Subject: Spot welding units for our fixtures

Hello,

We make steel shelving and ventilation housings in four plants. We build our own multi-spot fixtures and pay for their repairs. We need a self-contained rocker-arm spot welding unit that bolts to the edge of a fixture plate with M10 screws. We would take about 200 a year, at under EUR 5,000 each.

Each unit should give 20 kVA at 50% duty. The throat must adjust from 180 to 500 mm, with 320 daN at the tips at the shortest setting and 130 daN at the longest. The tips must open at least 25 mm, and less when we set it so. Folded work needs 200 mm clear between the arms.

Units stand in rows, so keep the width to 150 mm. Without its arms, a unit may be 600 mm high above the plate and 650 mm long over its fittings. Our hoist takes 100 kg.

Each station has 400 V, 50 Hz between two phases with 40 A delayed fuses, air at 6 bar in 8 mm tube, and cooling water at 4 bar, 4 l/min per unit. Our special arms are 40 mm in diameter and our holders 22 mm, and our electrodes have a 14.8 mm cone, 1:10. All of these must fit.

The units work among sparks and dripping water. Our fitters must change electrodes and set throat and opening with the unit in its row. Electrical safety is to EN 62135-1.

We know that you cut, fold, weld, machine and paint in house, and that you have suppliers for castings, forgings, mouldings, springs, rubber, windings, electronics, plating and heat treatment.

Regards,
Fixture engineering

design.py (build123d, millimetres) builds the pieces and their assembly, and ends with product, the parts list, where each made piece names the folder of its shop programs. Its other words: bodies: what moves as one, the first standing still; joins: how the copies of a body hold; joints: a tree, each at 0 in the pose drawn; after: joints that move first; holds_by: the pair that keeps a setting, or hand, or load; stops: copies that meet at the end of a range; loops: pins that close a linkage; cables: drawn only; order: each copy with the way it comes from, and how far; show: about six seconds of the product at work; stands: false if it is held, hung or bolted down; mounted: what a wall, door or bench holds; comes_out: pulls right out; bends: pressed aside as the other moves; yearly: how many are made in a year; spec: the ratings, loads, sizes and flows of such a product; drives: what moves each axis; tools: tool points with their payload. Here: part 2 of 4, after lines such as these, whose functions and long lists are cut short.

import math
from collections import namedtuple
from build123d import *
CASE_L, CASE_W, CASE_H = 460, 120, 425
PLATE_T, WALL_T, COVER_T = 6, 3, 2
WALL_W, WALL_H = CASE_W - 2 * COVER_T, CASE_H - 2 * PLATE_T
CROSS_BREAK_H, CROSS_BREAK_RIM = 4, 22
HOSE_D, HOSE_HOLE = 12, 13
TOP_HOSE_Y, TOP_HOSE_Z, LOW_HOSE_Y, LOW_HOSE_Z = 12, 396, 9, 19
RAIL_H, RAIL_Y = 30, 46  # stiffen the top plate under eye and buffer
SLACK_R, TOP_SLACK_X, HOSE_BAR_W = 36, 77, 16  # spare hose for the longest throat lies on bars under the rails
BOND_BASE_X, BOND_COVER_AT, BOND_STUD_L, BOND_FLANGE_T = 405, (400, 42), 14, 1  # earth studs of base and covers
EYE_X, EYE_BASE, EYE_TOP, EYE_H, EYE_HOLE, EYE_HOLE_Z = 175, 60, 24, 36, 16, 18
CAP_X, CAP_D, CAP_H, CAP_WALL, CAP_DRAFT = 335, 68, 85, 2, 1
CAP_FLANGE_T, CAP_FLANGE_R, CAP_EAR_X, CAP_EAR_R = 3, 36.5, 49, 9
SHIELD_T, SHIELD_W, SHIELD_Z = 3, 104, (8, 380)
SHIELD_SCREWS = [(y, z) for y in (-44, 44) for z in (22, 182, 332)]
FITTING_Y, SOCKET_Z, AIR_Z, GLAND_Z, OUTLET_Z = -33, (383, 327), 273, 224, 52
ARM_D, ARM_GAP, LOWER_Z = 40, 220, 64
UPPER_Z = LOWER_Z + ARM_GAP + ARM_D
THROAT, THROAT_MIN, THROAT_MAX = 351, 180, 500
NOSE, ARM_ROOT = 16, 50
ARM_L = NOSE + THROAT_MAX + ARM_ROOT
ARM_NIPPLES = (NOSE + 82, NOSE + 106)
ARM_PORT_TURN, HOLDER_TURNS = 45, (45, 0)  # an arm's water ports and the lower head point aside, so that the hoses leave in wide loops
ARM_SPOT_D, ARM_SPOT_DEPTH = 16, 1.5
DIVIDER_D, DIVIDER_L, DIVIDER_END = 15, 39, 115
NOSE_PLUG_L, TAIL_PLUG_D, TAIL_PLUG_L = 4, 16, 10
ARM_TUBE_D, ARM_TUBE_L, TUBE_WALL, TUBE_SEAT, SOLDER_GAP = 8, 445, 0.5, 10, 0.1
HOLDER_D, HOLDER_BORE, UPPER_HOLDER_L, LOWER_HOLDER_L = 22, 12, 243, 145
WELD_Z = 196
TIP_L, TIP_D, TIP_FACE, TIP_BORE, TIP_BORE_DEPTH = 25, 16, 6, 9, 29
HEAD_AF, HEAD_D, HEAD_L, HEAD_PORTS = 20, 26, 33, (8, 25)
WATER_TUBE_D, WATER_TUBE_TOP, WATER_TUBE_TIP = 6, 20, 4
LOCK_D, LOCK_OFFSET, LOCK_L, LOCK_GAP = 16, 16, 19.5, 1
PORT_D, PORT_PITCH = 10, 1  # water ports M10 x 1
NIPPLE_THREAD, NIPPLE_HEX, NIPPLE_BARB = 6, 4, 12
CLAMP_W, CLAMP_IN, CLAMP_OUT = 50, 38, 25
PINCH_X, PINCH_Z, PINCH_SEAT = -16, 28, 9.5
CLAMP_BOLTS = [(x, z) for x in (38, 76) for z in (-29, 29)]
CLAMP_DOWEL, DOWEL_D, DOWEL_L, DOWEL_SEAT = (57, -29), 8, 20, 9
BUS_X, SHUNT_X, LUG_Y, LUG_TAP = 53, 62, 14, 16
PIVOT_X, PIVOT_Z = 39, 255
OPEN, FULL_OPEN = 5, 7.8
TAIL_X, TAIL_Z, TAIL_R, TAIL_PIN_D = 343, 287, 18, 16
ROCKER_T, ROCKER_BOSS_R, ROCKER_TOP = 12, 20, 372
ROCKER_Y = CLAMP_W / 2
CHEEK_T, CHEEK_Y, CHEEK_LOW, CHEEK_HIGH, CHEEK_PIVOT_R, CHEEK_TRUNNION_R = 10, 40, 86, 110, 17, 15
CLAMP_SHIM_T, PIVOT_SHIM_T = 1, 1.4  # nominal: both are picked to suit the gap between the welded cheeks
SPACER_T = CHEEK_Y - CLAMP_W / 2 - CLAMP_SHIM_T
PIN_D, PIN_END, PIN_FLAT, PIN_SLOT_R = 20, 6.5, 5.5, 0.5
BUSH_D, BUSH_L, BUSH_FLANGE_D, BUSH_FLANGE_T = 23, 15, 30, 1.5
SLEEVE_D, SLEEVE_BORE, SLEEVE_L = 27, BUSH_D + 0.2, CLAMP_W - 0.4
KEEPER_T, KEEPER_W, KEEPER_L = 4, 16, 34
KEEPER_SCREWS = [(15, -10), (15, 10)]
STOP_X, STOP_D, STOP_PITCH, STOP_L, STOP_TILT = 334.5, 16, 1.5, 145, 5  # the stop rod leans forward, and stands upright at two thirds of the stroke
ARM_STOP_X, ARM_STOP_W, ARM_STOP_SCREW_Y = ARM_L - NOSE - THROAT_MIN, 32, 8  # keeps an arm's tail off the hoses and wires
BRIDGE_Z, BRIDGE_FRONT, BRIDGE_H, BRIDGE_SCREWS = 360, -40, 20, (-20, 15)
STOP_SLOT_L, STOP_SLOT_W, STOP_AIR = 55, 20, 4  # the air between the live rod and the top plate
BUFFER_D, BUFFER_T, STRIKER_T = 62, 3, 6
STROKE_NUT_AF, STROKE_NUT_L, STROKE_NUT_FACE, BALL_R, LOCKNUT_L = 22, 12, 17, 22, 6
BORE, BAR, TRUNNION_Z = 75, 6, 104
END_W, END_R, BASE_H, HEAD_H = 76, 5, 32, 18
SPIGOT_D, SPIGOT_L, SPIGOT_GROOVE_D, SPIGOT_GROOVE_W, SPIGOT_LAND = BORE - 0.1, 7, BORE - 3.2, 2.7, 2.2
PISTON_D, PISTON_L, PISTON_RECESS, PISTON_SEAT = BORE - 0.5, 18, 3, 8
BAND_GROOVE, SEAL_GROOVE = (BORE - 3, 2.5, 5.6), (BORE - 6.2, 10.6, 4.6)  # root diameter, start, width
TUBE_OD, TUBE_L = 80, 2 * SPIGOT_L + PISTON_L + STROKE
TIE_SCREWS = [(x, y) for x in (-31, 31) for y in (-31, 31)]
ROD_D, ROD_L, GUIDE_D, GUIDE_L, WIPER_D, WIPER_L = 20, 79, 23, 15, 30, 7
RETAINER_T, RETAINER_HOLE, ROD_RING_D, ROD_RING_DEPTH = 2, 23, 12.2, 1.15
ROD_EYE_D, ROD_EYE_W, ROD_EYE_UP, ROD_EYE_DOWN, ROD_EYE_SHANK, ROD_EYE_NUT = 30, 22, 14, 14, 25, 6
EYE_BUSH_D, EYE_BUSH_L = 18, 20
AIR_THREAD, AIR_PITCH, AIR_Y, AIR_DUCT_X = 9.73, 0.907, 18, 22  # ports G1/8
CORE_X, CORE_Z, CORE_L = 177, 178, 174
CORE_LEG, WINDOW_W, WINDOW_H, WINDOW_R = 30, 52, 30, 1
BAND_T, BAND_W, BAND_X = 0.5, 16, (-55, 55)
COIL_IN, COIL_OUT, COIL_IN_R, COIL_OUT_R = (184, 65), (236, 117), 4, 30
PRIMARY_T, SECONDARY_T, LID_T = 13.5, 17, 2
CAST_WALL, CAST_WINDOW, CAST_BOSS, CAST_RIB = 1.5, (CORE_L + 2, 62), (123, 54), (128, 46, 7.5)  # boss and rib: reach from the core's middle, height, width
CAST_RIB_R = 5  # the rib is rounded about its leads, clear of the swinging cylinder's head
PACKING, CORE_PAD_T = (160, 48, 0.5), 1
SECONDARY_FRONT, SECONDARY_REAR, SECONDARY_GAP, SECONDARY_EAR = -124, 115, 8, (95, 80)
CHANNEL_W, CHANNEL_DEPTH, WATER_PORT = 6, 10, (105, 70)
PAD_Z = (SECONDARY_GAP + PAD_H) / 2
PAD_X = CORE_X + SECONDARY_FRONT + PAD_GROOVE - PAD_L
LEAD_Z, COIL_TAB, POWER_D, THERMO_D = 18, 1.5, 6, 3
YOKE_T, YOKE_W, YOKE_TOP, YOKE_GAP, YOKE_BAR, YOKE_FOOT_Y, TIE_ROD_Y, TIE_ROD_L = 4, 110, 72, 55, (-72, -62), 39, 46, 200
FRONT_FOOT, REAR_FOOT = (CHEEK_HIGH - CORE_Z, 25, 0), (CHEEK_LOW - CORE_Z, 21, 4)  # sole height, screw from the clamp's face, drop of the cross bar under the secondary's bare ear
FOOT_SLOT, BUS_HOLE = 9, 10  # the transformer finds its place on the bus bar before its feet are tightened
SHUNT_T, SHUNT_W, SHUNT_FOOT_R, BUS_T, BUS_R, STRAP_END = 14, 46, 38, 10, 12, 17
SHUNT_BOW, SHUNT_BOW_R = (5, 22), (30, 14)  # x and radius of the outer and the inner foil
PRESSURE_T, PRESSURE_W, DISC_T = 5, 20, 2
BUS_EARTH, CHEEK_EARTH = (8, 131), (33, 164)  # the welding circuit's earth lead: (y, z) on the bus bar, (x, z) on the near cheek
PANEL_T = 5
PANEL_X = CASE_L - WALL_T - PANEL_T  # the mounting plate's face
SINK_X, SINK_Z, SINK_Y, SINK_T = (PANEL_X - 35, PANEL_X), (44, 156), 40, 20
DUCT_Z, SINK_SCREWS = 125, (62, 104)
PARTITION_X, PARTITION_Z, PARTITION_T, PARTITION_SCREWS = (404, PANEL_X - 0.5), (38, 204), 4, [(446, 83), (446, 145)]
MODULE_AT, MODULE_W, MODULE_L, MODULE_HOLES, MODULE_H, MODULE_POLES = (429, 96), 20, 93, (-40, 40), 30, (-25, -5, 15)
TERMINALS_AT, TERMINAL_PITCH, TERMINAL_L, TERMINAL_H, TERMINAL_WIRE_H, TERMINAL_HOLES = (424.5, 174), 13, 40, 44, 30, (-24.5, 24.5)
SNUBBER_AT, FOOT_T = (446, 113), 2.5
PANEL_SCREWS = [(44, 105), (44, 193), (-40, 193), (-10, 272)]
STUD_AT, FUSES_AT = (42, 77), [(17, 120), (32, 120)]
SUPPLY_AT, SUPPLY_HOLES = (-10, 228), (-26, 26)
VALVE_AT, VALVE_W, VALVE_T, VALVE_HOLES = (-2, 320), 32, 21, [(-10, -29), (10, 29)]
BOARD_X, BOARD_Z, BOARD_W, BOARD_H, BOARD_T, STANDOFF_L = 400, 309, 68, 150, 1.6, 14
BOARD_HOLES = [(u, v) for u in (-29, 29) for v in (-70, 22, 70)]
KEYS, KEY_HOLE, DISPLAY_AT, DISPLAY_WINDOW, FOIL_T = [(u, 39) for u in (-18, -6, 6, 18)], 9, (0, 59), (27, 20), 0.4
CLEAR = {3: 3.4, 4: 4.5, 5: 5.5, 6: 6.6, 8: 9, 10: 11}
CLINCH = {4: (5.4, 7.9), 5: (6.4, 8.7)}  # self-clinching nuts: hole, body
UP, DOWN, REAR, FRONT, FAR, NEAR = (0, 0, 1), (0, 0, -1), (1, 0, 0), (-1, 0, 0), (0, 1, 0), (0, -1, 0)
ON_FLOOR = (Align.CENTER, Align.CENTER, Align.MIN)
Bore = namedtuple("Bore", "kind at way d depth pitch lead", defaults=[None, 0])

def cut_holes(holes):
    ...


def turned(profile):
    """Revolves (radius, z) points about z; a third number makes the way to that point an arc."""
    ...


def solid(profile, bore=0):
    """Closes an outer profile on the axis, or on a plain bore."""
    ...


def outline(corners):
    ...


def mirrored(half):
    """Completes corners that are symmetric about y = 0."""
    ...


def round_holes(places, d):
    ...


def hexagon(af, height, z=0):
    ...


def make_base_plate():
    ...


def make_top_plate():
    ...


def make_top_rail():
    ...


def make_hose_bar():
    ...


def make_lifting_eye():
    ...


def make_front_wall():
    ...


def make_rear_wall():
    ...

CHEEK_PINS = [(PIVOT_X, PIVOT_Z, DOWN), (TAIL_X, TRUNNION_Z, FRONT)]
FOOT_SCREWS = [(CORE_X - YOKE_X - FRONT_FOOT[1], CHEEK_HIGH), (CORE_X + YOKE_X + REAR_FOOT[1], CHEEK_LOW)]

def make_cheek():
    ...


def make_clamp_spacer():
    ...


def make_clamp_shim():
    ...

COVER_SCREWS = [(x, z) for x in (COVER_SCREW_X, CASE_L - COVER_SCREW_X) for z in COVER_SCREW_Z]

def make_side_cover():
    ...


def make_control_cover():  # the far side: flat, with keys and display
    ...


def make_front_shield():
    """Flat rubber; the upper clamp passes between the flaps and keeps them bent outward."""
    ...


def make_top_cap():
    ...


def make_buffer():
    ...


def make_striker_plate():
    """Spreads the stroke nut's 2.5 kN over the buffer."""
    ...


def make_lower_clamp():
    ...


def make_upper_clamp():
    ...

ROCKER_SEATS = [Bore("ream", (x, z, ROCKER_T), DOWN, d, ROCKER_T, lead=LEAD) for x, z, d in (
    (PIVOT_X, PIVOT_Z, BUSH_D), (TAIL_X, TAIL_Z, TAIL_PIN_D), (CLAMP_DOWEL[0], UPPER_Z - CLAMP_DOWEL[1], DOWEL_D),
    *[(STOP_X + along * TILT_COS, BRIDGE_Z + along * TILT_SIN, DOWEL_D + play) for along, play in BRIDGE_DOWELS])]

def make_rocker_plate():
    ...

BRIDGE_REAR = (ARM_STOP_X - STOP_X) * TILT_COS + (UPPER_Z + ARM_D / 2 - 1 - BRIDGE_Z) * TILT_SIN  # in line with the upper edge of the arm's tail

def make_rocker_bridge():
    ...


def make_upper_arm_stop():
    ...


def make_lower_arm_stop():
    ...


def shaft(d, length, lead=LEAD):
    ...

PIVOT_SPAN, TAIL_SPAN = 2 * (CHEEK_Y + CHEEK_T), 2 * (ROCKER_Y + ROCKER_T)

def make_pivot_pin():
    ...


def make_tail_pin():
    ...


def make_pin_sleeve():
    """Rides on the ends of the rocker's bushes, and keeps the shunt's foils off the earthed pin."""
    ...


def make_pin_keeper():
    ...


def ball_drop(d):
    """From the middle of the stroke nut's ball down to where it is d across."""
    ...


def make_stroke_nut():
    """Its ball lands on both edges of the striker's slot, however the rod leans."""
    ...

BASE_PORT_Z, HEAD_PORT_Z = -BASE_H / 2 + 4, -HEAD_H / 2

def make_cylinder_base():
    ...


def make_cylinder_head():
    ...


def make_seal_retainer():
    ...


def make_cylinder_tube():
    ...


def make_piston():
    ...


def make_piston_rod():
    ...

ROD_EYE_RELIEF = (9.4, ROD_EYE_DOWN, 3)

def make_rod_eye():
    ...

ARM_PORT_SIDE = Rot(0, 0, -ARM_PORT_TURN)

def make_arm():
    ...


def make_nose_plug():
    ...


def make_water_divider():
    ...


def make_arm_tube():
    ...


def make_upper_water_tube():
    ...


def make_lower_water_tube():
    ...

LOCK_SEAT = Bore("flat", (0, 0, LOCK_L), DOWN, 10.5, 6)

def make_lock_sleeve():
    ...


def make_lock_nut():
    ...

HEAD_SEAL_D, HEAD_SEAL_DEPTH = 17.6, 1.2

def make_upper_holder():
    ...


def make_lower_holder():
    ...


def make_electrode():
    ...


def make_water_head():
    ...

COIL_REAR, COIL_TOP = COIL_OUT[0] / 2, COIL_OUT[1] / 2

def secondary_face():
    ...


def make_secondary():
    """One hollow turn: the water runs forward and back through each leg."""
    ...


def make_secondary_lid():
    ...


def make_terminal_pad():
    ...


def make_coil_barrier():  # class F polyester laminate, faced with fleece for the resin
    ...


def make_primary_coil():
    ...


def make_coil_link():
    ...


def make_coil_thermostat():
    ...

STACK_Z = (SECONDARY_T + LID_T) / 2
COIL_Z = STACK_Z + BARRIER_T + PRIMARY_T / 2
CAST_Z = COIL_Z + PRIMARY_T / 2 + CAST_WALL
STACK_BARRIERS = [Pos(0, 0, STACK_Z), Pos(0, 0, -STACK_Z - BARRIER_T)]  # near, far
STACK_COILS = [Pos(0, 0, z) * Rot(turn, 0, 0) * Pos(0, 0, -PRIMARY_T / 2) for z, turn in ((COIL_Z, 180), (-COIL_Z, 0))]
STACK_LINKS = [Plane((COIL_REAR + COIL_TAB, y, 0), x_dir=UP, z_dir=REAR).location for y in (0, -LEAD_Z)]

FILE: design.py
STACK_THERMOSTATS = [Plane((x, LEAD_Z, z), z_dir=REAR).location for x, z in ((SECONDARY_REAR, 0), (COIL_REAR, -COIL_Z))]  # on the secondary, on the far coil
CAST_LEADS = [Bore("flat", (CAST_BOSS[0], y, CAST_Z), DOWN, POWER_D, 6) for y in (LEAD_Z, -LEAD_Z)] \
    + [Bore("flat", (COIL_REAR + CAST_WALL + THERMO_D / 2, CAST_BOSS[1] / 2, -COIL_Z), NEAR, THERMO_D, 6)]  # near coil, far coil, thermostats


def make_winding_resin():
    """Closes round coils, links, thermostats and the ends of the leads; only the secondary's nose and ears stay bare."""
    inside = [place * piece for places, piece in ((STACK_BARRIERS, make_coil_barrier()), (STACK_COILS, make_primary_coil()), (STACK_LINKS, make_coil_link()),
                                                  (STACK_THERMOSTATS, make_coil_thermostat())) for place in places]
    with BuildPart() as part:
        with BuildSketch():
            RectangleRounded(COIL_OUT[0] + 2 * CAST_WALL, COIL_OUT[1] + 2 * CAST_WALL, COIL_OUT_R + CAST_WALL)
            Rectangle(*CAST_BOSS, align=(Align.MIN, Align.CENTER))
            RectangleRounded(*CAST_WINDOW, WINDOW_R, mode=Mode.SUBTRACT)
        extrude(amount=CAST_Z, both=True)
        rib = outline(mirrored([(CAST_RIB[0], CAST_RIB[1] / 2, CAST_RIB_R), (COIL_REAR, CAST_RIB[1] / 2)]))
        extrude(Plane.XY.offset(CAST_Z) * rib, -CAST_RIB[2])
        extrude(secondary_face(), STACK_Z, both=True, mode=Mode.SUBTRACT)
        add(inside, mode=Mode.SUBTRACT)
        cut_holes(CAST_LEADS)
    return part.part


def make_core_packing():
    """Felt, soaked in resin as it goes in: it takes up the scatter of core and casting, and sets hard."""
    with BuildPart() as part:
        with BuildSketch():
            RectangleRounded(*PACKING[:2], 2)
        extrude(amount=PACKING[2])
    return part.part


CORE_W, CORE_H, CORE_R = WINDOW_W + 2 * CORE_LEG, WINDOW_H + 2 * CORE_LEG, WINDOW_R + CORE_LEG


def make_c_core():
    with BuildPart() as part:
        with BuildSketch(Plane.YZ):
            RectangleRounded(CORE_W, CORE_H, CORE_R)
            RectangleRounded(WINDOW_W, WINDOW_H, WINDOW_R, mode=Mode.SUBTRACT)
            split(bisect_by=Plane.YZ)
        extrude(amount=CORE_L / 2, both=True)
    return part.part


def make_core_band():
    with BuildPart() as part:
        with BuildSketch(Plane.YZ):
            RectangleRounded(CORE_W + 2 * BAND_T, CORE_H + 2 * BAND_T, CORE_R + BAND_T)
            RectangleRounded(CORE_W, CORE_H, CORE_R, mode=Mode.SUBTRACT)
        extrude(amount=BAND_W / 2, both=True)
    return part.part


CORE_PAD_HOLES = [Bore("drill", (s * TIE_ROD_Y, 0, CORE_PAD_T), DOWN, CLEAR[6], CORE_PAD_T) for s in (-1, 1)]


def make_core_pad():
    """Keeps a clamp off the edges of the laminations, which it would short."""
    gap, side = YOKE_GAP / 2 - 0.5, YOKE_W / 2 + 0.5
    half = [(gap, YOKE_BAR[1] + 0.5, 3.5), (gap, YOKE_TOP + 1, 2), (side, YOKE_TOP + 1, 10), (side, REAR_FOOT[0] + 2, 10)]
    with BuildPart() as part:
        extrude(outline(half + [(-x, y, *r) for x, y, *r in reversed(half)]), CORE_PAD_T)
        cut_holes(CORE_PAD_HOLES)
    return part.part


YOKE_FOOT_END = 9  # from the screw to the toe


def yoke_face(foot):
    """The flat part of a core clamp, down to where the bends of its feet begin."""
    knee, relief = foot[0] + 2 * YOKE_T, YOKE_FOOT_Y - YOKE_T
    half = [(YOKE_GAP / 2, YOKE_BAR[1] - foot[2], 2), (YOKE_GAP / 2, YOKE_TOP, 2), (YOKE_W / 2, YOKE_TOP, 10), (YOKE_W / 2, knee), (YOKE_FOOT_Y, knee),
            (YOKE_FOOT_Y, YOKE_BAR[1] + 6, 1.9), (relief, YOKE_BAR[1] + 6, 1.9), (relief, YOKE_BAR[0] - foot[2], 2)]
    with BuildSketch() as face:
        add(outline(half + [(-x, y, *r) for x, y, *r in reversed(half)]))
        round_holes([(-TIE_ROD_Y, 0), (TIE_ROD_Y, 0)], CLEAR[6])
    return face.sketch


def foot_slots(middle):
    """The slots of both feet, which run along y of the sketch."""
    with BuildSketch() as slots:
        with Locations(*[(s * (CHEEK_Y + CHEEK_T / 2), middle) for s in (-1, 1)]):
            SlotOverall(FOOT_SLOT, CLEAR[6], rotation=90)
    return slots.sketch


def core_clamp(foot):
    sole, toe, knee = foot[0], foot[1] + YOKE_FOOT_END, foot[0] + 2 * YOKE_T
    with BuildPart() as part:
        extrude(yoke_face(foot), YOKE_T)
        section = outline([(knee + 1, 0), (sole, 0, 2 * YOKE_T), (sole, toe), (sole + YOKE_T, toe), (sole + YOKE_T, YOKE_T, YOKE_T), (knee + 1, YOKE_T)])
        for x in (-YOKE_W / 2, YOKE_FOOT_Y):
            extrude(Plane.YZ.offset(x) * section, YOKE_W / 2 - YOKE_FOOT_Y)
        extrude(Plane.XZ.offset(-sole) * foot_slots(foot[1]), YOKE_T, dir=FAR, mode=Mode.SUBTRACT)
    return part.part


def make_front_core_clamp():
    return core_clamp(FRONT_FOOT)


def make_rear_core_clamp():
    return core_clamp(REAR_FOOT)


# ======== Secondary conductors: angles from a pad's face to a clamp's face

BUS_RISE, BUS_REACH = CORE_Z - PAD_Z - LOWER_Z - CLAMP_IN, BUS_X - PAD_X
BUS_HOLES = [Bore("drill", at, way, d, BUS_T) for y in (-LUG_Y, LUG_Y) for at, way, d in (((0, y, BUS_RISE), FRONT, BUS_HOLE), ((BUS_REACH, y, 0), UP, CLEAR[8]))] \
    + [Bore("tap", (-BUS_T, BUS_EARTH[0], BUS_EARTH[1] - LOWER_Z - CLAMP_IN), REAR, 6, BUS_T)]


def make_bus_bar():
    top, toe = BUS_RISE + STRAP_END, BUS_REACH + STRAP_END
    with BuildPart() as part:
        section = outline([(-BUS_T, 0, BUS_R + BUS_T), (toe, 0), (toe, BUS_T), (0, BUS_T, BUS_R), (0, top), (-BUS_T, top)])
        extrude(Plane.XZ * section, CLAMP_W / 2, both=True)
        cut_holes(BUS_HOLES)
    return part.part


def swing(angle):
    return Pos(PIVOT_X, 0, PIVOT_Z) * Rot(0, angle, 0) * Pos(-PIVOT_X, 0, -PIVOT_Z)


def swung(x, z, angle=OPEN):
    point = (swing(angle) * Pos(x, 0, z)).position
    return point.X, point.Z


def shunt(mode):
    """Seventy foils of 46 x 0.2, press-welded at both ends. They are graded in length, and lie loose with air between them in a bow round the pivot,
    so that each follows the rocker by bending alone."""
    face, lean = UPPER_Z - CLAMP_IN, math.tan(math.radians(OPEN))
    outer, inner = (swung(SHUNT_X + STRAP_END, z) for z in (face, face - SHUNT_T))
    crest = [(x, end[1] + (end[0] - x) * lean, r) for x, end, r in zip(SHUNT_BOW, (outer, inner), SHUNT_BOW_R)]
    back, foot, knee = PAD_X - SHUNT_T, CORE_Z + PAD_Z - STRAP_END, CORE_Z + PAD_Z + STRAP_END
    with BuildPart() as part:
        section = outline([(back, foot), (PAD_X, foot), (PAD_X, knee + 7, 26), (SHUNT_BOW[1], knee + 24, 16), crest[1], inner,
                           outer, crest[0], (SHUNT_BOW[0], knee + 21, 32), (back, knee + 2, 12)])
        extrude(Plane.XZ * section, SHUNT_W / 2, both=True)
        x, z = swung(SHUNT_X, face)
        cut_holes([Bore("flat", at, way, CLEAR[8], SHUNT_T) for y in (-LUG_Y, LUG_Y) for at, way in (((PAD_X, y, CORE_Z + PAD_Z), FRONT), ((x, y, z), (-lean, 0, -1)))])
        with BuildSketch(Plane.XZ):
            with Locations((PIVOT_X, PIVOT_Z)):
                Circle(SHUNT_FOOT_R)
                Rectangle(4 * SHUNT_FOOT_R, 2 * SHUNT_FOOT_R, align=(Align.CENTER, Align.MIN))
        extrude(amount=CLAMP_W, both=True, mode=mode)
    return part.part


def make_shunt_foot():
    return shunt(Mode.SUBTRACT)


def make_shunt_bow():
    return shunt(Mode.INTERSECT)


def make_pressure_plate():
    with BuildPart() as part:
        with BuildSketch():
            RectangleRounded(PRESSURE_W, SHUNT_W, 3)
            round_holes([(0, -LUG_Y), (0, LUG_Y)], CLEAR[8])
        extrude(amount=PRESSURE_T)
    return part.part


# ======== Contactor and control


def beside(at, du=0, dv=0):
    return at[0] + du, at[1] + dv


TERMINAL_SCREWS = [beside(TERMINALS_AT, 0, v) for v in TERMINAL_HOLES]
SUPPLY_SCREWS = [beside(SUPPLY_AT, 0, v) for v in SUPPLY_HOLES]
VALVE_SCREWS = [beside(VALVE_AT, *hole) for hole in VALVE_HOLES]
MODULE_SCREWS = [beside(MODULE_AT, 0, v) for v in MODULE_HOLES]
PANEL_OUTLINE = [(-50, 36, 3), (-4, 36, 3), (-4, 68, 3), (50, 68, 3), (50, 203, 3), (16, 203, 3), (16, 360, 3), (-28, 360, 3), (-28, 203, 3), (-50, 203, 3)]
PANEL_HOLES = [Bore("tap", (*at, PANEL_T), DOWN, 5, PANEL_T) for at in PANEL_SCREWS] \
    + [Bore("tap", (*at, PANEL_T), DOWN, 4, PANEL_T) for at in SUPPLY_SCREWS + VALVE_SCREWS + FUSES_AT] \
    + [Bore("drill", (*STUD_AT, PANEL_T), DOWN, CLEAR[6], PANEL_T)] + [Bore("drill", (-SINK_Y, z, PANEL_T), DOWN, CLEAR[5], PANEL_T) for z in SINK_SCREWS]


def make_mounting_plate():
    with BuildPart() as part:
        with BuildSketch():
            add(outline(PANEL_OUTLINE))
            round_holes([(-SINK_Y, DUCT_Z)], 13)
        extrude(amount=PANEL_T)
        cut_holes(PANEL_HOLES)
    return part.part


def rectangle(xs, ys, r):
    return [(xs[0], ys[0], r), (xs[1], ys[0], r), (xs[1], ys[1], r), (xs[0], ys[1], r)]


SINK_OUTLINE = rectangle(SINK_X, SINK_Z, 2)
SINK_HOLES = [Bore("tap", (*at, SINK_T), DOWN, 5, 11.5) for at in MODULE_SCREWS] + [Bore("tap", (*at, SINK_T), DOWN, 4, 8) for at in PARTITION_SCREWS]
SINK_DUCT = Bore("drill", (SINK_X[1], DUCT_Z, SINK_T / 2), FRONT, 8, SINK_X[1] - SINK_X[0])
SINK_EDGE_HOLES = [Bore("tap", SINK_DUCT.at, FRONT, 12, 7.5, 1), Bore("tap", (SINK_X[0], DUCT_Z, SINK_T / 2), REAR, PORT_D, 7.5, PORT_PITCH),
                   Bore("tap", (sum(SINK_X) / 2, SINK_Z[1], SINK_T / 2), NEAR, 4, 8), *[Bore("tap", (SINK_X[1], z, SINK_T / 2), FRONT, 5, 13.5) for z in SINK_SCREWS]]


def make_cooling_block():
    with BuildPart() as part:
        extrude(outline(SINK_OUTLINE), SINK_T)
        cut_holes([SINK_DUCT, *SINK_HOLES, *SINK_EDGE_HOLES])
    return part.part


PARTITION_HOLES = [Bore("tap", (*at, PARTITION_T), DOWN, 4, PARTITION_T) for at in TERMINAL_SCREWS + [SNUBBER_AT]]


def make_partition():
    """Carries the mains terminals, and screens them and the thyristors from the block's water joints."""
    with BuildPart() as part:
        with BuildSketch():
            add(outline(rectangle(PARTITION_X, PARTITION_Z, 3)))
            with Locations(MODULE_AT):
                RectangleRounded(MODULE_W + 2, MODULE_L + 2, 1, mode=Mode.SUBTRACT)
            round_holes(PARTITION_SCREWS, CLEAR[4])
        extrude(amount=PARTITION_T)
        cut_holes(PARTITION_HOLES)
    return part.part


POLE_LINK_T = 2


def make_thyristor_link():
    """Joins the outer cathode and anode, so that the pair conducts both ways."""
    with BuildPart() as part:
        with BuildSketch():
            with Locations((0, sum(MODULE_POLES[1:]) / 2)):
                RectangleRounded(12, MODULE_POLES[2] - MODULE_POLES[1] + 12, 3)
            round_holes([(0, v) for v in MODULE_POLES[1:]], CLEAR[5])
        extrude(amount=POLE_LINK_T)
    return part.part


def make_control_board():
    with BuildPart() as part:
        with BuildSketch():
            Rectangle(BOARD_W, BOARD_H)
            round_holes(BOARD_HOLES, 3.2)
        extrude(amount=BOARD_T)
    return part.part


# ======== Bought parts

CAP_HEADS = {4: (7, 3), 5: (8.5, 4), 6: (10, 5), 8: (13, 6), 10: (16, 8)}  # ISO 4762: head, key
PAN_HEADS = {3: (5.6, 2.4), 4: (8, 3.1), 5: (9.5, 3.7)}  # ISO 7045: head, height
BUTTON_HEADS = {5: (9.5, 2.75, 3), 6: (10.5, 3.3, 4), 8: (14, 4.4, 5), 10: (17.5, 5.5, 6)}  # ISO 7380: head, height, key


def shank(d, length):
    return [(0, -length), (d / 2 - 0.5, -length), (d / 2, 0.5 - length), (d / 2, 0)]


def key_socket(af, top, depth):
    with BuildSketch(Plane.XY.offset(top)) as section:
        RegularPolygon(af / 2, 6, major_radius=False)
    extrude(section.sketch, -depth, mode=Mode.SUBTRACT)


def cap_screw(d, length):
    head, key = CAP_HEADS[d]
    with BuildPart() as part:
        turned(shank(d, length) + [(head / 2, 0), (head / 2, 0.9 * d), (head / 2 - 0.1 * d, d), (0, d)])
        key_socket(key, d, 0.55 * d)
    return part.part


def button_screw(d, length):
    head, height, key = BUTTON_HEADS[d]
    with BuildPart() as part:
        turned(shank(d, length) + [(head / 2, 0), (head / 2, 0.15 * height), (0.24 * head, height, -0.6 * head), (0, height)])
        key_socket(key, height, 0.6 * height)
    return part.part


def pan_screw(d, length):
    head, height = PAN_HEADS[d]
    with BuildPart() as part:
        turned(shank(d, length) + [(head / 2, 0), (head / 2, 0.45 * height), (0.28 * head, height, -0.4 * head), (0, height)])
        with Locations((0, 0, height)):
            Box(0.5 * head, 0.12 * head, height, mode=Mode.SUBTRACT)
            Box(0.12 * head, 0.5 * head, height, mode=Mode.SUBTRACT)
    return part.part


def nut(d, af, height):
    with BuildPart() as part:
        hexagon(af, height)
        Hole(d / 2)
    return part.part


def ring(bore, outside, height):
    with BuildPart() as part:
        turned(solid([(outside / 2, 0), (outside / 2, height)], bore))
    return part.part


def make_nylon_nut():
    with BuildPart() as part:
        hexagon(10, 5.2)
        turned(solid([(4.7, 5.2), (4, 7)]))
        Hole(3)
    return part.part


def clinch_nut(d):
    hole, body = CLINCH[d]
    with BuildPart() as part:
        turned(solid([(hole / 2, -0.9), (hole / 2, 0), (body / 2, 0), (body / 2, 2)], d))
    return part.part


def make_bonding_stud():
    with BuildPart() as part:
        turned(solid([(5.5, 0), (5.5, BOND_FLANGE_T), (3, BOND_FLANGE_T), (3, BOND_STUD_L - 0.5), (2.5, BOND_STUD_L)]))
    return part.part


def threaded_rod(d, length):
    with BuildPart() as part:
        turned(shank(d, length) + [(0, 0)])
    return part.part


def o_ring(bore, cord):
    with BuildPart() as part:
        Torus((bore + cord) / 2, cord / 2)
    return part.part


def socket_plug(d, length):
    with BuildPart() as part:
        turned(shank(d, length) + [(0, 0)])
        key_socket(d / 2, 0, length / 2)
    return part.part


def make_pivot_bush():
    with BuildPart() as part:
        turned(solid([(BUSH_FLANGE_D / 2, -BUSH_FLANGE_T), (BUSH_FLANGE_D / 2, 0), (BUSH_D / 2, 0), (BUSH_D / 2, BUSH_L - 0.8), (BUSH_D / 2 - 0.4, BUSH_L)], PIN_D))
    return part.part


def make_dowel():
    with BuildPart() as part:
        turned(solid(shaft(DOWEL_D, DOWEL_L, 0.8)))
    return part.part


def barb(start):
    return [(3.4, start), (3.4, start + 6), (3.9, start + 6), (3.2, start + NIPPLE_BARB)]


def make_hose_nipple():
    with BuildPart() as part:
        turned(solid([(PORT_D / 2, -NIPPLE_THREAD), (PORT_D / 2, NIPPLE_HEX), *barb(NIPPLE_HEX)]))
        hexagon(13, NIPPLE_HEX)
        Hole(2.5)
    return part.part


ELBOW_H, ELBOW_AF = 23, 14


def make_hose_elbow():
    with BuildPart() as part:
        Box(ELBOW_AF, ELBOW_AF, ELBOW_H + ELBOW_AF / 2, align=ON_FLOOR)
        Cylinder(PORT_D / 2, 2 * NIPPLE_THREAD)
        with Locations(Plane((0, 0, ELBOW_H), z_dir=REAR).location):
            Cylinder(3.6, ELBOW_AF / 2 + NIPPLE_BARB, align=ON_FLOOR)
            Cylinder(2.5, ELBOW_AF / 2 + NIPPLE_BARB, align=ON_FLOOR, mode=Mode.SUBTRACT)
        cut_holes([Bore("flat", (0, 0, -NIPPLE_THREAD), UP, 6, NIPPLE_THREAD + ELBOW_H + 3)])
    return part.part


def make_hose_clip():
    with BuildPart() as part:
        turned(solid([(HOSE_D / 2 + 0.7, 0), (HOSE_D / 2 + 0.7, 5)], HOSE_D))
        with Locations((HOSE_D / 2 + 1.2, 0, 2.5)):
            Box(2, 4, 5)
    return part.part


TIE_SPAN = 13  # between the middles of two tied hoses


def make_cable_tie():
    with BuildPart() as part:
        with BuildSketch():
            SlotCenterToCenter(TIE_SPAN, HOSE_D + 2.6)
            with Locations((0, HOSE_D / 2 + 3.5)):
                RectangleRounded(6, 6, 1)
            SlotCenterToCenter(TIE_SPAN, HOSE_D + 0.6, mode=Mode.SUBTRACT)
        extrude(amount=2, both=True)
    return part.part


def make_grommet():
    with BuildPart() as part:
        r, groove = HOSE_HOLE / 2 + 2.3, HOSE_HOLE / 2 + 1.5
        turned(solid([(r - 1, -3), (r, -2), (r, 0), (groove, 0), (groove, WALL_T), (r, WALL_T), (r, WALL_T + 1), (r - 1, WALL_T + 2)], HOSE_HOLE))
    return part.part


AIR_ELBOW_H, AIR_ELBOW_REACH = 9, 17


def make_air_elbow():
    with BuildPart() as part:
        turned(solid([(AIR_THREAD / 2, -6), (AIR_THREAD / 2, 0), (6, 0), (6, AIR_ELBOW_H + 5)]))
        with Locations(Plane((0, 0, AIR_ELBOW_H), z_dir=REAR).location):
            Cylinder(6.5, AIR_ELBOW_REACH, align=ON_FLOOR)
        cut_holes([Bore("flat", (0, 0, -6), UP, 5.5, AIR_ELBOW_H + 8), Bore("flat", (AIR_ELBOW_REACH, 0, AIR_ELBOW_H), FRONT, 8, AIR_ELBOW_REACH - 1)])
    return part.part


def make_silencer():
    with BuildPart() as part:
        turned(solid([(AIR_THREAD / 2, -6), (AIR_THREAD / 2, 0), (5.5, 0), (5.5, 9), (2, 9), (2, 13)]))
        hexagon(13, 4)
    return part.part


VALVE_PORTS = [(1, 0), (1, -18), (1, 18), (-1, -9), (-1, 9)]  # side and place of P, R, S, A, B


def make_valve():
    with BuildPart() as part:
        Box(VALVE_W, 70, VALVE_T, align=ON_FLOOR)
        with Locations((0, 52, 0)):
            Box(28, 34, VALVE_T, align=ON_FLOOR)
        cut_holes([Bore("flat", (s * VALVE_W / 2, v, VALVE_T / 2), (-s, 0, 0), AIR_THREAD, 8) for s, v in VALVE_PORTS])
        cut_holes([Bore("flat", (*at, 0), UP, CLEAR[4], VALVE_T) for at in VALVE_HOLES])
    return part.part


def bulkhead(outside, height, thread, length, bore):
    """A rear fitting: its body stands outside on z = 0, its thread reaches in."""
    with BuildPart() as part:
        turned(solid([(thread / 2, -length), (thread / 2, 0), (outside / 2, 0), (outside / 2, height - 3), (outside / 2 - 3, height, -3)], bore))
    return part.part


def make_chain_socket():
    with BuildPart() as part:
        turned(solid([(8, -11), (8, 0), (13.5, 0), (13.5, 16), (10.5, 19, -3)]))
        cut_holes([Bore("flat", (0, 0, 19), DOWN, 15, 10)])
        with Locations((0, 7, 9)):  # key
            Box(2, 2, 10, align=ON_FLOOR)
        with Locations((0, 0, 9)), PolarLocations(4.2, 6):
            Cylinder(0.6, 7, align=ON_FLOOR)
    return part.part


def make_water_outlet():
    with BuildPart() as part:
        turned(solid([(r, -z) for r, z in reversed(barb(12))] + [(6, -12), (6, 0), (8.5, 0), (8.5, 14), (5.5, 17, -3)], 5))
    return part.part


GLAND_L, GLAND_THREAD, MAINS_D = 38, 12, 15


def make_cable_gland():
    with BuildPart() as part:
        turned(solid([(12.5, -GLAND_THREAD), (12.5, 0), (15, 0), (15, 16), (12.5, 16), (12.5, 24), (15.5, 24), (15.5, GLAND_L - 3), (12.5, GLAND_L, -3)]))
        hexagon(32, 6)
        hexagon(33, 8, 25)
        Hole(MAINS_D / 2 + 2)
    return part.part


SLEEVE_BEND_R, SLEEVE_DROOP = 140, 16


def make_cable_sleeve():
    """The rubber bend guard, squeezed in the gland."""
    with BuildPart() as part:
        with BuildSketch(Plane.XY.offset(GLAND_L)) as section:
            Circle(MAINS_D / 2 + 2)
            Circle(MAINS_D / 2, mode=Mode.SUBTRACT)
        extrude(amount=-22)
        revolve(section.sketch, Axis((0, -SLEEVE_BEND_R, GLAND_L), REAR), SLEEVE_DROOP)
    return part.part


def make_thyristor_module():
    with BuildPart() as part:
        Box(MODULE_W, MODULE_L, 6, align=ON_FLOOR)
        Box(MODULE_W, 68, MODULE_H, align=ON_FLOOR)
        cut_holes([Bore("flat", (0, v, 0), UP, CLEAR[5], 6) for v in MODULE_HOLES])
        cut_holes([Bore("flat", (0, v, MODULE_H), DOWN, 5, 11) for v in MODULE_POLES])
        with Locations((0, 30, MODULE_H)), GridLocations(4, 0, 4, 1):  # gate and cathode tabs
            Box(0.8, 2.8, 6, align=ON_FLOOR)
    return part.part


def make_thermostat():
    with BuildPart() as part:
        turned(solid([(2, -6), (2, 0), (8, 0), (8, 11)]))
        with Locations((-4, 0, 11), (4, 0, 11)):
            Box(0.8, 6.3, 7, align=ON_FLOOR)
    return part.part


LUG_T, LUG_REACH, LUG_BARREL, CORE_LUG_BARREL = 1, 20, 7.4, 4.6


def cable_lug(barrel):
    with BuildPart() as part:
        with BuildSketch():
            Circle(5.5)
            Rectangle(9, barrel - 0.4, align=(Align.MIN, Align.CENTER))
            Circle(3.2, mode=Mode.SUBTRACT)
        extrude(amount=LUG_T)
        with Locations(Plane((8, 0, barrel / 2 + 0.1), z_dir=REAR).location):
            Cylinder(barrel / 2, LUG_REACH - 8, align=ON_FLOOR)
    return part.part


TERMINAL_FOOT_T = 4.5


def make_terminal_block():
    with BuildPart() as part:
        Box(2 * TERMINAL_PITCH, TERMINAL_L, TERMINAL_H, align=ON_FLOOR)
        Box(TERMINAL_PITCH, 2 * TERMINAL_HOLES[1] + 9, TERMINAL_FOOT_T, align=ON_FLOOR)
        poles = (-TERMINAL_PITCH / 2, TERMINAL_PITCH / 2)
        cut_holes([Bore("flat", (u, s * TERMINAL_L / 2, TERMINAL_WIRE_H), (0, -s, 0), 9, 12) for u in poles for s in (-1, 1)])
        cut_holes([Bore("flat", (u, v, TERMINAL_H), DOWN, 7, 4) for u in poles for v in (-12, 12)])
        cut_holes([Bore("flat", (0, v, 0), UP, CLEAR[4], TERMINAL_FOOT_T) for v in TERMINAL_HOLES])
    return part.part


def screwed_case(width, length, height):
    """A small case with one sunk screw in its middle."""
    with BuildPart() as part:
        Box(width, length, height, align=ON_FLOOR)
        cut_holes([Bore("flat", (0, 0, height), DOWN, d, depth) for d, depth in ((CLEAR[4], height), (9, height - FOOT_T))])
    return part.part


def make_control_transformer():
    with BuildPart() as part:
        Box(16, 61, FOOT_T, align=ON_FLOOR)
        Box(16, 42, 37, align=ON_FLOOR)
        with Locations((0, 0, 8)):
            Box(34, 28, 23, align=ON_FLOOR)
        cut_holes([Bore("flat", (0, v, 0), UP, CLEAR[4], FOOT_T) for v in SUPPLY_HOLES])
    return part.part


def make_keypad_foil():
    """A closed membrane, embossed over each key."""
    with BuildPart() as part:
        with BuildSketch():
            with Locations((0, 52)):
                RectangleRounded(56, 46, 3)
        extrude(amount=FOIL_T)
        for size, height, mode in ((KEY_HOLE, 1.6 * FOIL_T, Mode.ADD), (KEY_HOLE - 2 * FOIL_T, 0.6 * FOIL_T, Mode.SUBTRACT)):
            with BuildSketch(), Locations(*KEYS):
                RectangleRounded(size, size, 1)
            extrude(amount=height, mode=mode)
    return part.part


# ======== Places


def at(point, way, x_way=None):
    """A place whose z runs along way."""
    return Plane(point, x_dir=x_way, z_dir=way).location


def upright(y, x=0, z=0):
    """The place of a plate that is drawn in (x, z) and reaches from y toward the near side."""
    return at((x, y, z), NEAR, REAR)


def spot(place, x=0, y=0, z=0):
    return tuple((place * Pos(x, y, z)).position)


def heading(place, x=0, y=0, z=1):
    return tuple((Vector(spot(place, x, y, z)) - place.position).normalized())


def cylinder_reach(angle):
    return math.dist(swung(TAIL_X, TAIL_Z, angle), (TAIL_X, TRUNNION_Z))


def cylinder_lean(angle):
    x, z = swung(TAIL_X, TAIL_Z, angle)
    return math.degrees(math.atan2(x - TAIL_X, z - TRUNNION_Z))


def nut_seat(angle):
    """How far up the stop rod the stroke nut stands, to end the opening at this angle."""
    ball = CASE_H + BUFFER_T + STRIKER_T + ball_drop(STOP_SLOT_W)
    return (ball - swung(STOP_X, BRIDGE_Z, angle)[1]) / math.cos(math.radians(angle - STOP_TILT)) - ball_drop(STROKE_NUT_FACE)


SIDES = (-1, 1)  # near, far
FLIP = Rot(180, 0, 0)
ROCKER = swing(OPEN)
TAIL_PIN_AT = spot(ROCKER, TAIL_X, 0, TAIL_Z)
CYLINDER = Pos(TAIL_X, 0, TRUNNION_Z) * Rot(0, cylinder_lean(OPEN), 0)
BARREL = CYLINDER * Pos(0, 0, BASE_H / 2)
CYLINDER_HEAD = BARREL * Pos(0, 0, TUBE_L) * FLIP
ROD_EYE = CYLINDER * Pos(0, 0, cylinder_reach(OPEN))
ROD = ROD_EYE * Pos(0, 0, -ROD_EYE_DOWN - ROD_EYE_RELIEF[2] - ROD_EYE_NUT - ROD_L)
PISTON = ROD * Pos(0, 0, PISTON_RECESS - PISTON_L)
KEEPERS = [at((x, -PIVOT_SPAN / 2, z), NEAR, way) for x, z, way in CHEEK_PINS] + [ROCKER * at((TAIL_X, -TAIL_SPAN / 2, TAIL_Z), NEAR, UP)]  # pivot, trunnion, tail
BUSHES = [at((x, s * y, z), (0, -s, 0)) for x, y, z in ((PIVOT_X, TAIL_SPAN / 2, PIVOT_Z), (TAIL_X, END_W / 2, TRUNNION_Z)) for s in SIDES]
BRIDGE = ROCKER * Pos(STOP_X, 0, BRIDGE_Z) * Rot(0, -STOP_TILT, 0)
STROKE_NUT = BRIDGE * Pos(0, 0, nut_seat(FULL_OPEN))
CLAMPS = [Pos(0, 0, LOWER_Z), ROCKER * Pos(0, 0, UPPER_Z) * FLIP]  # lower, upper
UPPER_BOLTS = [ROCKER * at((x, s * TAIL_SPAN / 2, UPPER_Z + z), (0, s, 0)) for s in SIDES for x, z in CLAMP_BOLTS]
ARMS = [clamp * at((-THROAT - NOSE, 0, 0), REAR, DOWN) for clamp in CLAMPS]
LOCKS = [arm * at((0, 0, NOSE + LOCK_OFFSET), way, UP) for arm, way in zip(ARMS, (NEAR, FAR))]
HOLDERS = [arm * at((TIP_L - abs(z - WELD_Z), 0, NOSE), REAR, UP) * Rot(0, 0, -turn) for arm, z, turn in zip(ARMS, (LOWER_Z, UPPER_Z), HOLDER_TURNS)]
HEADS = [place * Pos(0, 0, length) * FLIP for place, length in zip(HOLDERS, (LOWER_HOLDER_L, UPPER_HOLDER_L))]
CORE = Pos(CORE_X, 0, CORE_Z)
RINGS = [CORE * Pos(0, 0, s * (CORE_H / 2 + BAND_T)) for s in SIDES]
STACK = CORE * upright(0)
SECONDARY = STACK * Pos(0, 0, -STACK_Z)
CORE_PADS = [CORE * at((s * CORE_L / 2, 0, 0), (s, 0, 0), (0, s, 0)) for s in SIDES]
YOKES = [place * Pos(0, 0, CORE_PAD_T) for place in CORE_PADS]
CORE_NUTS = [place * Pos(s * TIE_ROD_Y, 0, YOKE_T) for place in YOKES for s in SIDES]
CORE_LUG = CORE_NUTS[2] * Rot(0, 0, 90)
PADS = [at((PAD_X, 0, CORE_Z + s * PAD_Z), REAR, DOWN) for s in SIDES]  # lower, upper
STRAP_FACES = [PADS[0] * FLIP * Pos(0, 0, BUS_T), CLAMPS[0] * Pos(BUS_X, 0, CLAMP_IN + BUS_T),
               PADS[1] * FLIP * Pos(0, 0, SHUNT_T), CLAMPS[1] * Pos(SHUNT_X, 0, CLAMP_IN + SHUNT_T)]
STRAP_SCREWS = [place * Pos(0, s * LUG_Y, PRESSURE_T) for place in STRAP_FACES for s in SIDES]

ELBOWS = [SECONDARY * at((WATER_PORT[0], s * WATER_PORT[1], 0), DOWN, NEAR) for s in SIDES]  # lower, upper
PANEL = at((PANEL_X, 0, 0), FRONT, NEAR)
SINK = upright(SINK_Y + SINK_T / 2)
PARTITION = SINK * Pos(0, 0, SINK_T)
DRY_SIDE = PARTITION * Pos(0, 0, PARTITION_T)
MODULE = PARTITION * Pos(*MODULE_AT)
THERMOSTAT = at((sum(SINK_X) / 2, SINK_Y, SINK_Z[1]), UP, REAR)
STUD = PANEL * Pos(*STUD_AT)
LUGS = [MODULE * Pos(0, MODULE_POLES[1], MODULE_H + POLE_LINK_T) * Rot(0, 0, 120), MODULE * Pos(0, MODULE_POLES[0], MODULE_H) * Rot(0, 0, 140), STUD * Pos(0, 0, 3) * Rot(0, 0, 90)]
COVER_SLOPES = (CROSS_BREAK_H / (CASE_H / 2 - CROSS_BREAK_RIM), 0)  # the near cover's stud stands on the lowest facet of its cross-break
BONDS = [at((BOND_BASE_X, 0, PLATE_T), UP, NEAR)] \
    + [at((BOND_COVER_AT[0], s * (WALL_W / 2 + slope * (BOND_COVER_AT[1] - CROSS_BREAK_RIM)), BOND_COVER_AT[1]), (0, -s, slope), (-1, s * slope, 1))
       for s, slope in zip(SIDES, COVER_SLOPES)]  # base, near and far cover
LUGS += [place * Pos(0, 0, BOND_FLANGE_T) for place in BONDS] + [BONDS[0] * Pos(0, 0, BOND_FLANGE_T + LUG_T) * Rot(0, 0, 180)]
LUGS += [at((PAD_X, *BUS_EARTH), REAR, NEAR), at((CHEEK_EARTH[0], -PIVOT_SPAN / 2, CHEEK_EARTH[1]), NEAR, REAR)]  # the cheek is masked under its lug
VALVE = PANEL * Pos(*VALVE_AT)
VALVE_FACES = [VALVE * at((s * VALVE_W / 2, v, VALVE_T / 2), (s, 0, 0), UP) for s, v in VALVE_PORTS]
AIR_ELBOWS = [VALVE_FACES[0], VALVE_FACES[3] * Rot(0, 0, -90), VALVE_FACES[4], BARREL * at((END_W / 2, AIR_Y, BASE_PORT_Z), REAR, UP),
              CYLINDER_HEAD * at((END_W / 2, AIR_Y, HEAD_PORT_Z), REAR, DOWN)]
NIPPLES = [arm * ARM_PORT_SIDE * at((ARM_D / 2 - ARM_SPOT_DEPTH, 0, z), REAR, NEAR) for arm in ARMS for z in ARM_NIPPLES] \
    + [head * at((HEAD_AF / 2, 0, -z), REAR, FAR) for head in HEADS for z in HEAD_PORTS] + [at((SINK_X[0], SINK_Y, DUCT_Z), FRONT, UP)]
BOARD = at((BOARD_X, CASE_W / 2 - STANDOFF_L - BOARD_T, BOARD_Z), FAR, FRONT)


def rear(z, y=FITTING_Y):
    return at((CASE_L, y, z), REAR, FAR)


def rear_inside(z):
    return rear(z) * Pos(0, 0, -WALL_T) * FLIP


def tie(x, y, z, slope, twist, veer=0):
    """A tie round two hoses that climb at slope degrees and veer from the rear toward the far side; with no twist they lie side by side."""
    return Pos(x, y, z) * Rot(0, 0, veer) * Rot(0, -slope, 0) * at((0, 0, 0), REAR, FAR) * Rot(0, 0, twist)


CLIPS = [place * Pos(0, 0, NIPPLE_HEX + 2) * Rot(0, 0, 180) for place in NIPPLES] + [place * at((ELBOW_AF / 2 + 2, 0, ELBOW_H), REAR, NEAR) for place in ELBOWS] \
    + [rear(OUTLET_Z) * Pos(0, 0, -19) * Rot(0, 0, -90)]
TIES = [tie(-253, 16, -25, -19, 88, -55), tie(-201, -12, -26, -11, 138, 17), tie(-75, 0, -43, 38, 150),
        tie(-246, 93, 423, -68, -96, -132), tie(-197, 44, 400, 30, 57, -7), tie(-105, -42, 449, -17, 0, 12)]  # the last stands high enough to pass over the case at the least throat
TIE_BODIES = ["lower arm"] * 3 + ["upper arm"] * 3  # a tie binds two hoses to each other and to nothing else, so it goes out with them and their arm

if __name__ == "__main__":
    cheek, spacer, rail, rocker_plate = make_cheek(), make_clamp_spacer(), make_top_rail(), make_rocker_plate()
    pin, bush, keeper, dowel, core_pad, packing, link = make_pivot_pin(), make_pivot_bush(), make_pin_keeper(), make_dowel(), make_core_pad(), make_core_packing(), make_coil_link()
    arm, nose_plug, divider, arm_tube = make_arm(), make_nose_plug(), make_water_divider(), make_arm_tube()
    lock_sleeve, lock_nut, electrode, water_head = make_lock_sleeve(), make_lock_nut(), make_electrode(), make_water_head()
    pad, barrier, primary, c_core, band = make_terminal_pad(), make_coil_barrier(), make_primary_coil(), make_c_core(), make_core_band()
    nipple, hose_clip, cable_tie, hose_elbow, air_elbow = make_hose_nipple(), make_hose_clip(), make_cable_tie(), make_hose_elbow(), make_air_elbow()
    pressure_plate, grommet, silencer, socket, lug = make_pressure_plate(), make_grommet(), make_silencer(), make_chain_socket(), cable_lug(LUG_BARREL)
    hose_bar, clamp_shim, bonding_stud, clinch_m4, clinch_m5 = make_hose_bar(), make_clamp_shim(), make_bonding_stud(), clinch_nut(4), clinch_nut(5)
    nut_m6, nylon_nut, thin_nut_m12, pan_m5, cap_m8 = nut(6, 10, 5.2), make_nylon_nut(), nut(12, 18, 6), pan_screw(5, 10), cap_screw(8, 25)
    thin_nut_m16 = nut(16, 24, 8)
    assembly = Compound(children=[
        Pos(0, 0, 0) * make_base_plate(),  # Base plate-1
        *[upright(y) * cheek for y in (-CHEEK_Y, CHEEK_Y + CHEEK_T)],  # Cheek
        *[upright(y, z=LOWER_Z) * spacer for y in (SPACER_T - CHEEK_Y, CHEEK_Y)],  # Clamp spacer
        at((0, 0, 0), REAR, FAR) * make_front_wall(),  # Front wall-1
        at((CASE_L, 0, 0), FRONT, NEAR) * make_rear_wall(),  # Rear wall-1
        Pos(0, 0, CASE_H - PLATE_T) * make_top_plate(),  # Top plate-1
        *[upright(y, WALL_T, CASE_H - PLATE_T) * rail for y in (-RAIL_Y, RAIL_Y + PLATE_T)],  # Top rail
        *[Pos(TOP_SLACK_X + 2 * k * SLACK_R, 0, CASE_H - PLATE_T - RAIL_H - WALL_T) * hose_bar for k in range(4)],  # Hose bar
        upright(PLATE_T / 2, EYE_X, CASE_H) * make_lifting_eye(),  # Lifting eye-1
        upright(-WALL_W / 2) * make_side_cover(),  # Side cover-1
        upright(CASE_W / 2) * make_control_cover(),  # Control cover-1
        *[at((x, s * (WALL_W / 2 - WALL_T), z), (0, -s, 0)) * clinch_m5 for s in SIDES for x, z in COVER_SCREWS],  # Cover nut
        *[at((x, s * CASE_W / 2, z), (0, s, 0), REAR) * pan_screw(5, 8) for s in SIDES for x, z in COVER_SCREWS],  # Cover screw
        at((0, 0, 0), FRONT, NEAR) * make_front_shield(),  # Front shield-1
        *[at((WALL_T, y, z), REAR) * clinch_m4 for y, z in SHIELD_SCREWS],  # Shield nut
        *[at((-SHIELD_T, y, z), FRONT) * pan_screw(4, 8) for y, z in SHIELD_SCREWS],  # Shield screw
        *[at((0, s * TOP_HOSE_Y, TOP_HOSE_Z), REAR) * grommet for s in SIDES],  # Grommet
        Pos(CAP_X, 0, CASE_H) * make_top_cap(),  # Top cap-1
        *[Pos(CAP_X + s * CAP_EAR_X, 0, CASE_H + CAP_FLANGE_T) * pan_m5 for s in SIDES],  # Cap screw
        Pos(CAP_X, 0, CASE_H) * make_buffer(),  # Buffer-1
        Pos(CAP_X, 0, CASE_H + BUFFER_T) * make_striker_plate(),  # Striker plate-1

        CLAMPS[0] * make_lower_clamp(),  # Lower clamp-1
        *[upright(y, z=LOWER_Z) * clamp_shim for y in (-CLAMP_W / 2, CHEEK_Y - SPACER_T)],  # Clamp shim
        CLAMPS[1] * make_upper_clamp(),  # Upper clamp-1
        *[clamp * at((PINCH_X, hand * (CLAMP_W / 2 - PINCH_SEAT), PINCH_Z), (0, hand, 0)) * cap_screw(8, 40) for clamp, hand in zip(CLAMPS, (1, -1))],  # Pinch screw
        *[at((x, s * (CHEEK_Y + CHEEK_T), LOWER_Z + z), (0, s, 0)) * button_screw(10, 45) for s in SIDES for x, z in CLAMP_BOLTS],  # Lower clamp screw
        *[ROCKER * upright(y) * rocker_plate for y in (-ROCKER_Y, ROCKER_Y + ROCKER_T)],  # Rocker plate
        *[place * cap_screw(10, 30) for place in UPPER_BOLTS],  # Upper clamp screw
        BRIDGE * make_rocker_bridge(),  # Rocker bridge-1
        *[BRIDGE * at((x, s * TAIL_SPAN / 2, 0), (0, s, 0)) * button_screw(8, 25) for s in SIDES for x in BRIDGE_SCREWS],  # Bridge screw
        *[ROCKER * at((x, s * TAIL_SPAN / 2, z), (0, -s, 0)) * dowel for x, z, _ in (seat.at for seat in ROCKER_SEATS[2:]) for s in SIDES],  # Dowel
        BRIDGE * at((BRIDGE_REAR, 0, 0), REAR, FAR) * make_upper_arm_stop(),  # Upper arm stop-1
        *[BRIDGE * at((BRIDGE_REAR + PLATE_T, s * ARM_STOP_SCREW_Y, 0), REAR) * button_screw(5, 12) for s in SIDES],  # Arm stop screw
        at((ARM_STOP_X, 0, 0), REAR, FAR) * make_lower_arm_stop(),  # Lower arm stop-1
        *[place * bush for place in BUSHES],  # Pivot bush
        *[at((PIVOT_X, s * CHEEK_Y, PIVOT_Z), (0, -s, 0)) * ring(PIN_D, 28, PIVOT_SHIM_T) for s in SIDES],  # Pivot shim
        at((PIVOT_X, -SLEEVE_L / 2, PIVOT_Z), FAR) * make_pin_sleeve(),  # Pin sleeve-1
        *[place * Pos(0, 0, -PIVOT_SPAN) * pin for place in KEEPERS[:2]],  # Pivot pin
        *[place * keeper for place in KEEPERS],  # Pin keeper
        *[place * Pos(u, v, KEEPER_T) * button_screw(5, 12) for place in KEEPERS for u, v in KEEPER_SCREWS],  # Keeper screw
        KEEPERS[2] * Pos(0, 0, -TAIL_SPAN) * make_tail_pin(),  # Tail pin-1
        BRIDGE * Pos(0, 0, STOP_L - BRIDGE_H / 2) * threaded_rod(STOP_D, STOP_L),  # Stop rod-1
        BRIDGE * Pos(0, 0, BRIDGE_H / 2) * thin_nut_m16,  # Stop rod nut-1
        STROKE_NUT * make_stroke_nut(),  # Stroke nut-1
        STROKE_NUT * Pos(0, 0, STROKE_NUT_L) * nut(STOP_D, STROKE_NUT_AF, LOCKNUT_L),  # Stroke locknut-1

        BARREL * make_cylinder_base(),  # Cylinder base-1
        BARREL * make_cylinder_tube(),  # Cylinder tube-1
        CYLINDER_HEAD * make_cylinder_head(),  # Cylinder head-1
        *[end * Pos(0, 0, SPIGOT_LAND + SPIGOT_GROOVE_W / 2) * o_ring(72, 2) for end in (BARREL, CYLINDER_HEAD)],  # Cylinder O-ring
        BARREL * Pos(0, 0, TUBE_L + HEAD_H) * make_seal_retainer(),  # Seal retainer-1
        *[BARREL * Pos(x, y, TUBE_L + HEAD_H + RETAINER_T) * cap_screw(6, 120) for x, y in TIE_SCREWS],  # Tie screw
        CYLINDER_HEAD * Pos(0, 0, SPIGOT_L - GUIDE_L) * ring(ROD_D, GUIDE_D, GUIDE_L),  # Rod guide bush-1
        CYLINDER_HEAD * Pos(0, 0, -HEAD_H) * ring(ROD_D - 1.2, WIPER_D + 0.3, WIPER_L),  # Rod seal-1
        PISTON * make_piston(),  # Piston-1
        PISTON * Pos(0, 0, SEAL_GROOVE[1] + SEAL_GROOVE[2] / 2) * o_ring(69, 3.5),  # Piston seal-1
        PISTON * Pos(0, 0, BAND_GROOVE[1] + 0.1) * ring(BAND_GROOVE[0], BORE - 0.08, BAND_GROOVE[2] - 0.2),  # Piston guide band-1
        PISTON * Pos(0, 0, PISTON_SEAT) * FLIP * cap_m8,  # Piston screw, thread lock-1
        ROD * Pos(0, 0, -ROD_RING_DEPTH / 2) * o_ring(9, 1.5),  # Rod O-ring-1
        ROD * make_piston_rod(),  # Piston rod-1
        ROD * Pos(0, 0, ROD_L) * thin_nut_m12,  # Rod eye nut-1
        ROD_EYE * FLIP * make_rod_eye(),  # Rod eye-1
        ROD_EYE * at((0, -EYE_BUSH_L / 2, 0), FAR) * ring(TAIL_PIN_D, EYE_BUSH_D, EYE_BUSH_L),  # Eye bush-1

        *[place * arm for place in ARMS],  # Arm
        *[place * nose_plug for place in ARMS],  # Nose plug
        *[place * ARM_PORT_SIDE * Pos(0, 0, DIVIDER_END - DIVIDER_L) * divider for place in ARMS],  # Water divider
        *[place * Pos(0, 0, DIVIDER_END - TUBE_SEAT) * arm_tube for place in ARMS],  # Arm tube
        *[place * Pos(0, 0, ARM_L) * socket_plug(TAIL_PLUG_D, TAIL_PLUG_L) for place in ARMS],  # Tail plug
        *[place * lock_sleeve for place in LOCKS],  # Lock sleeve
        *[place * FLIP * lock_nut for place in LOCKS],  # Lock nut
        *[place * Pos(0, 0, LOCK_L - LOCK_SEAT.depth) * cap_screw(6, 30) for place in LOCKS],  # Lock screw
        HOLDERS[0] * make_lower_holder(),  # Lower holder-1
        HOLDERS[1] * make_upper_holder(),  # Upper holder-1
        *[place * electrode for place in HOLDERS],  # Electrode
        *[place * water_head for place in HEADS],  # Water head
        *[place * Pos(0, 0, HEAD_SEAL_DEPTH / 2) * o_ring(14, 1.5) for place in HEADS],  # Head O-ring
        HOLDERS[0] * Pos(0, 0, -WATER_TUBE_TIP) * make_lower_water_tube(),  # Lower water tube-1
        HOLDERS[1] * Pos(0, 0, -WATER_TUBE_TIP) * make_upper_water_tube(),  # Upper water tube-1
        *[place * nipple for place in NIPPLES],  # Hose nipple
        *[place * hose_clip for place in CLIPS],  # Hose clip
        *[place * cable_tie for place in TIES],  # Cable tie

        SECONDARY * make_secondary(),  # Secondary-1
        SECONDARY * Pos(0, 0, SECONDARY_T) * make_secondary_lid(),  # Secondary lid-1
        *[place * pad for place in PADS],  # Terminal pad
        *[STACK * place * primary for place in STACK_COILS],  # Primary coil
        *[STACK * place * barrier for place in STACK_BARRIERS],  # Coil barrier
        *[STACK * place * link for place in STACK_LINKS],  # Coil link
        STACK * STACK_THERMOSTATS[0] * make_coil_thermostat(),  # Secondary thermostat-1
        STACK * STACK_THERMOSTATS[1] * make_coil_thermostat(),  # Primary thermostat-1
        STACK * make_winding_resin(),  # Winding resin-1
        *[CORE * at((0, 0, s * CAST_WINDOW[1] / 2), (0, 0, -s), REAR) * packing for s in SIDES],  # Core packing
        *[place * Rot(0, 0, turn) * c_core for turn in (180, 0) for place in RINGS],  # C-core
        *[place * Pos(x, 0, 0) * band for place in RINGS for x in BAND_X],  # Core band
        *[place * core_pad for place in CORE_PADS],  # Core pad
        YOKES[0] * make_front_core_clamp(),  # Front core clamp-1
        YOKES[1] * make_rear_core_clamp(),  # Rear core clamp-1
        *[CORE * at((TIE_ROD_L / 2, s * TIE_ROD_Y, 0), REAR) * threaded_rod(6, TIE_ROD_L) for s in SIDES],  # Core tie rod
        CORE_LUG * cable_lug(CORE_LUG_BARREL),  # Core lug-1
        *[place * Pos(0, 0, z) * nut_m6 for place, z in zip(CORE_NUTS, (0, 0, LUG_T, 0))],  # Core nut
        *[Pos(x, s * (CHEEK_Y + CHEEK_T / 2), z + YOKE_T) * ring(6.4, 12, 1.6) for x, z in FOOT_SCREWS for s in SIDES],  # Foot washer
        *[Pos(x, s * (CHEEK_Y + CHEEK_T / 2), z + YOKE_T + 1.6) * cap_screw(6, 16) for x, z in FOOT_SCREWS for s in SIDES],  # Transformer screw
        *[place * hose_elbow for place in ELBOWS],  # Hose elbow
        Pos(PAD_X, 0, LOWER_Z + CLAMP_IN) * make_bus_bar(),  # Bus bar-1
        Pos(0, 0, 0) * make_shunt_foot(),  # Shunt foot-1
        Pos(0, 0, 0) * make_shunt_bow(),  # Shunt bow-1
        *[place * pressure_plate for place in STRAP_FACES],  # Pressure plate
        *[place * ring(8.4, 18, DISC_T) for place in STRAP_SCREWS],  # Spring washer
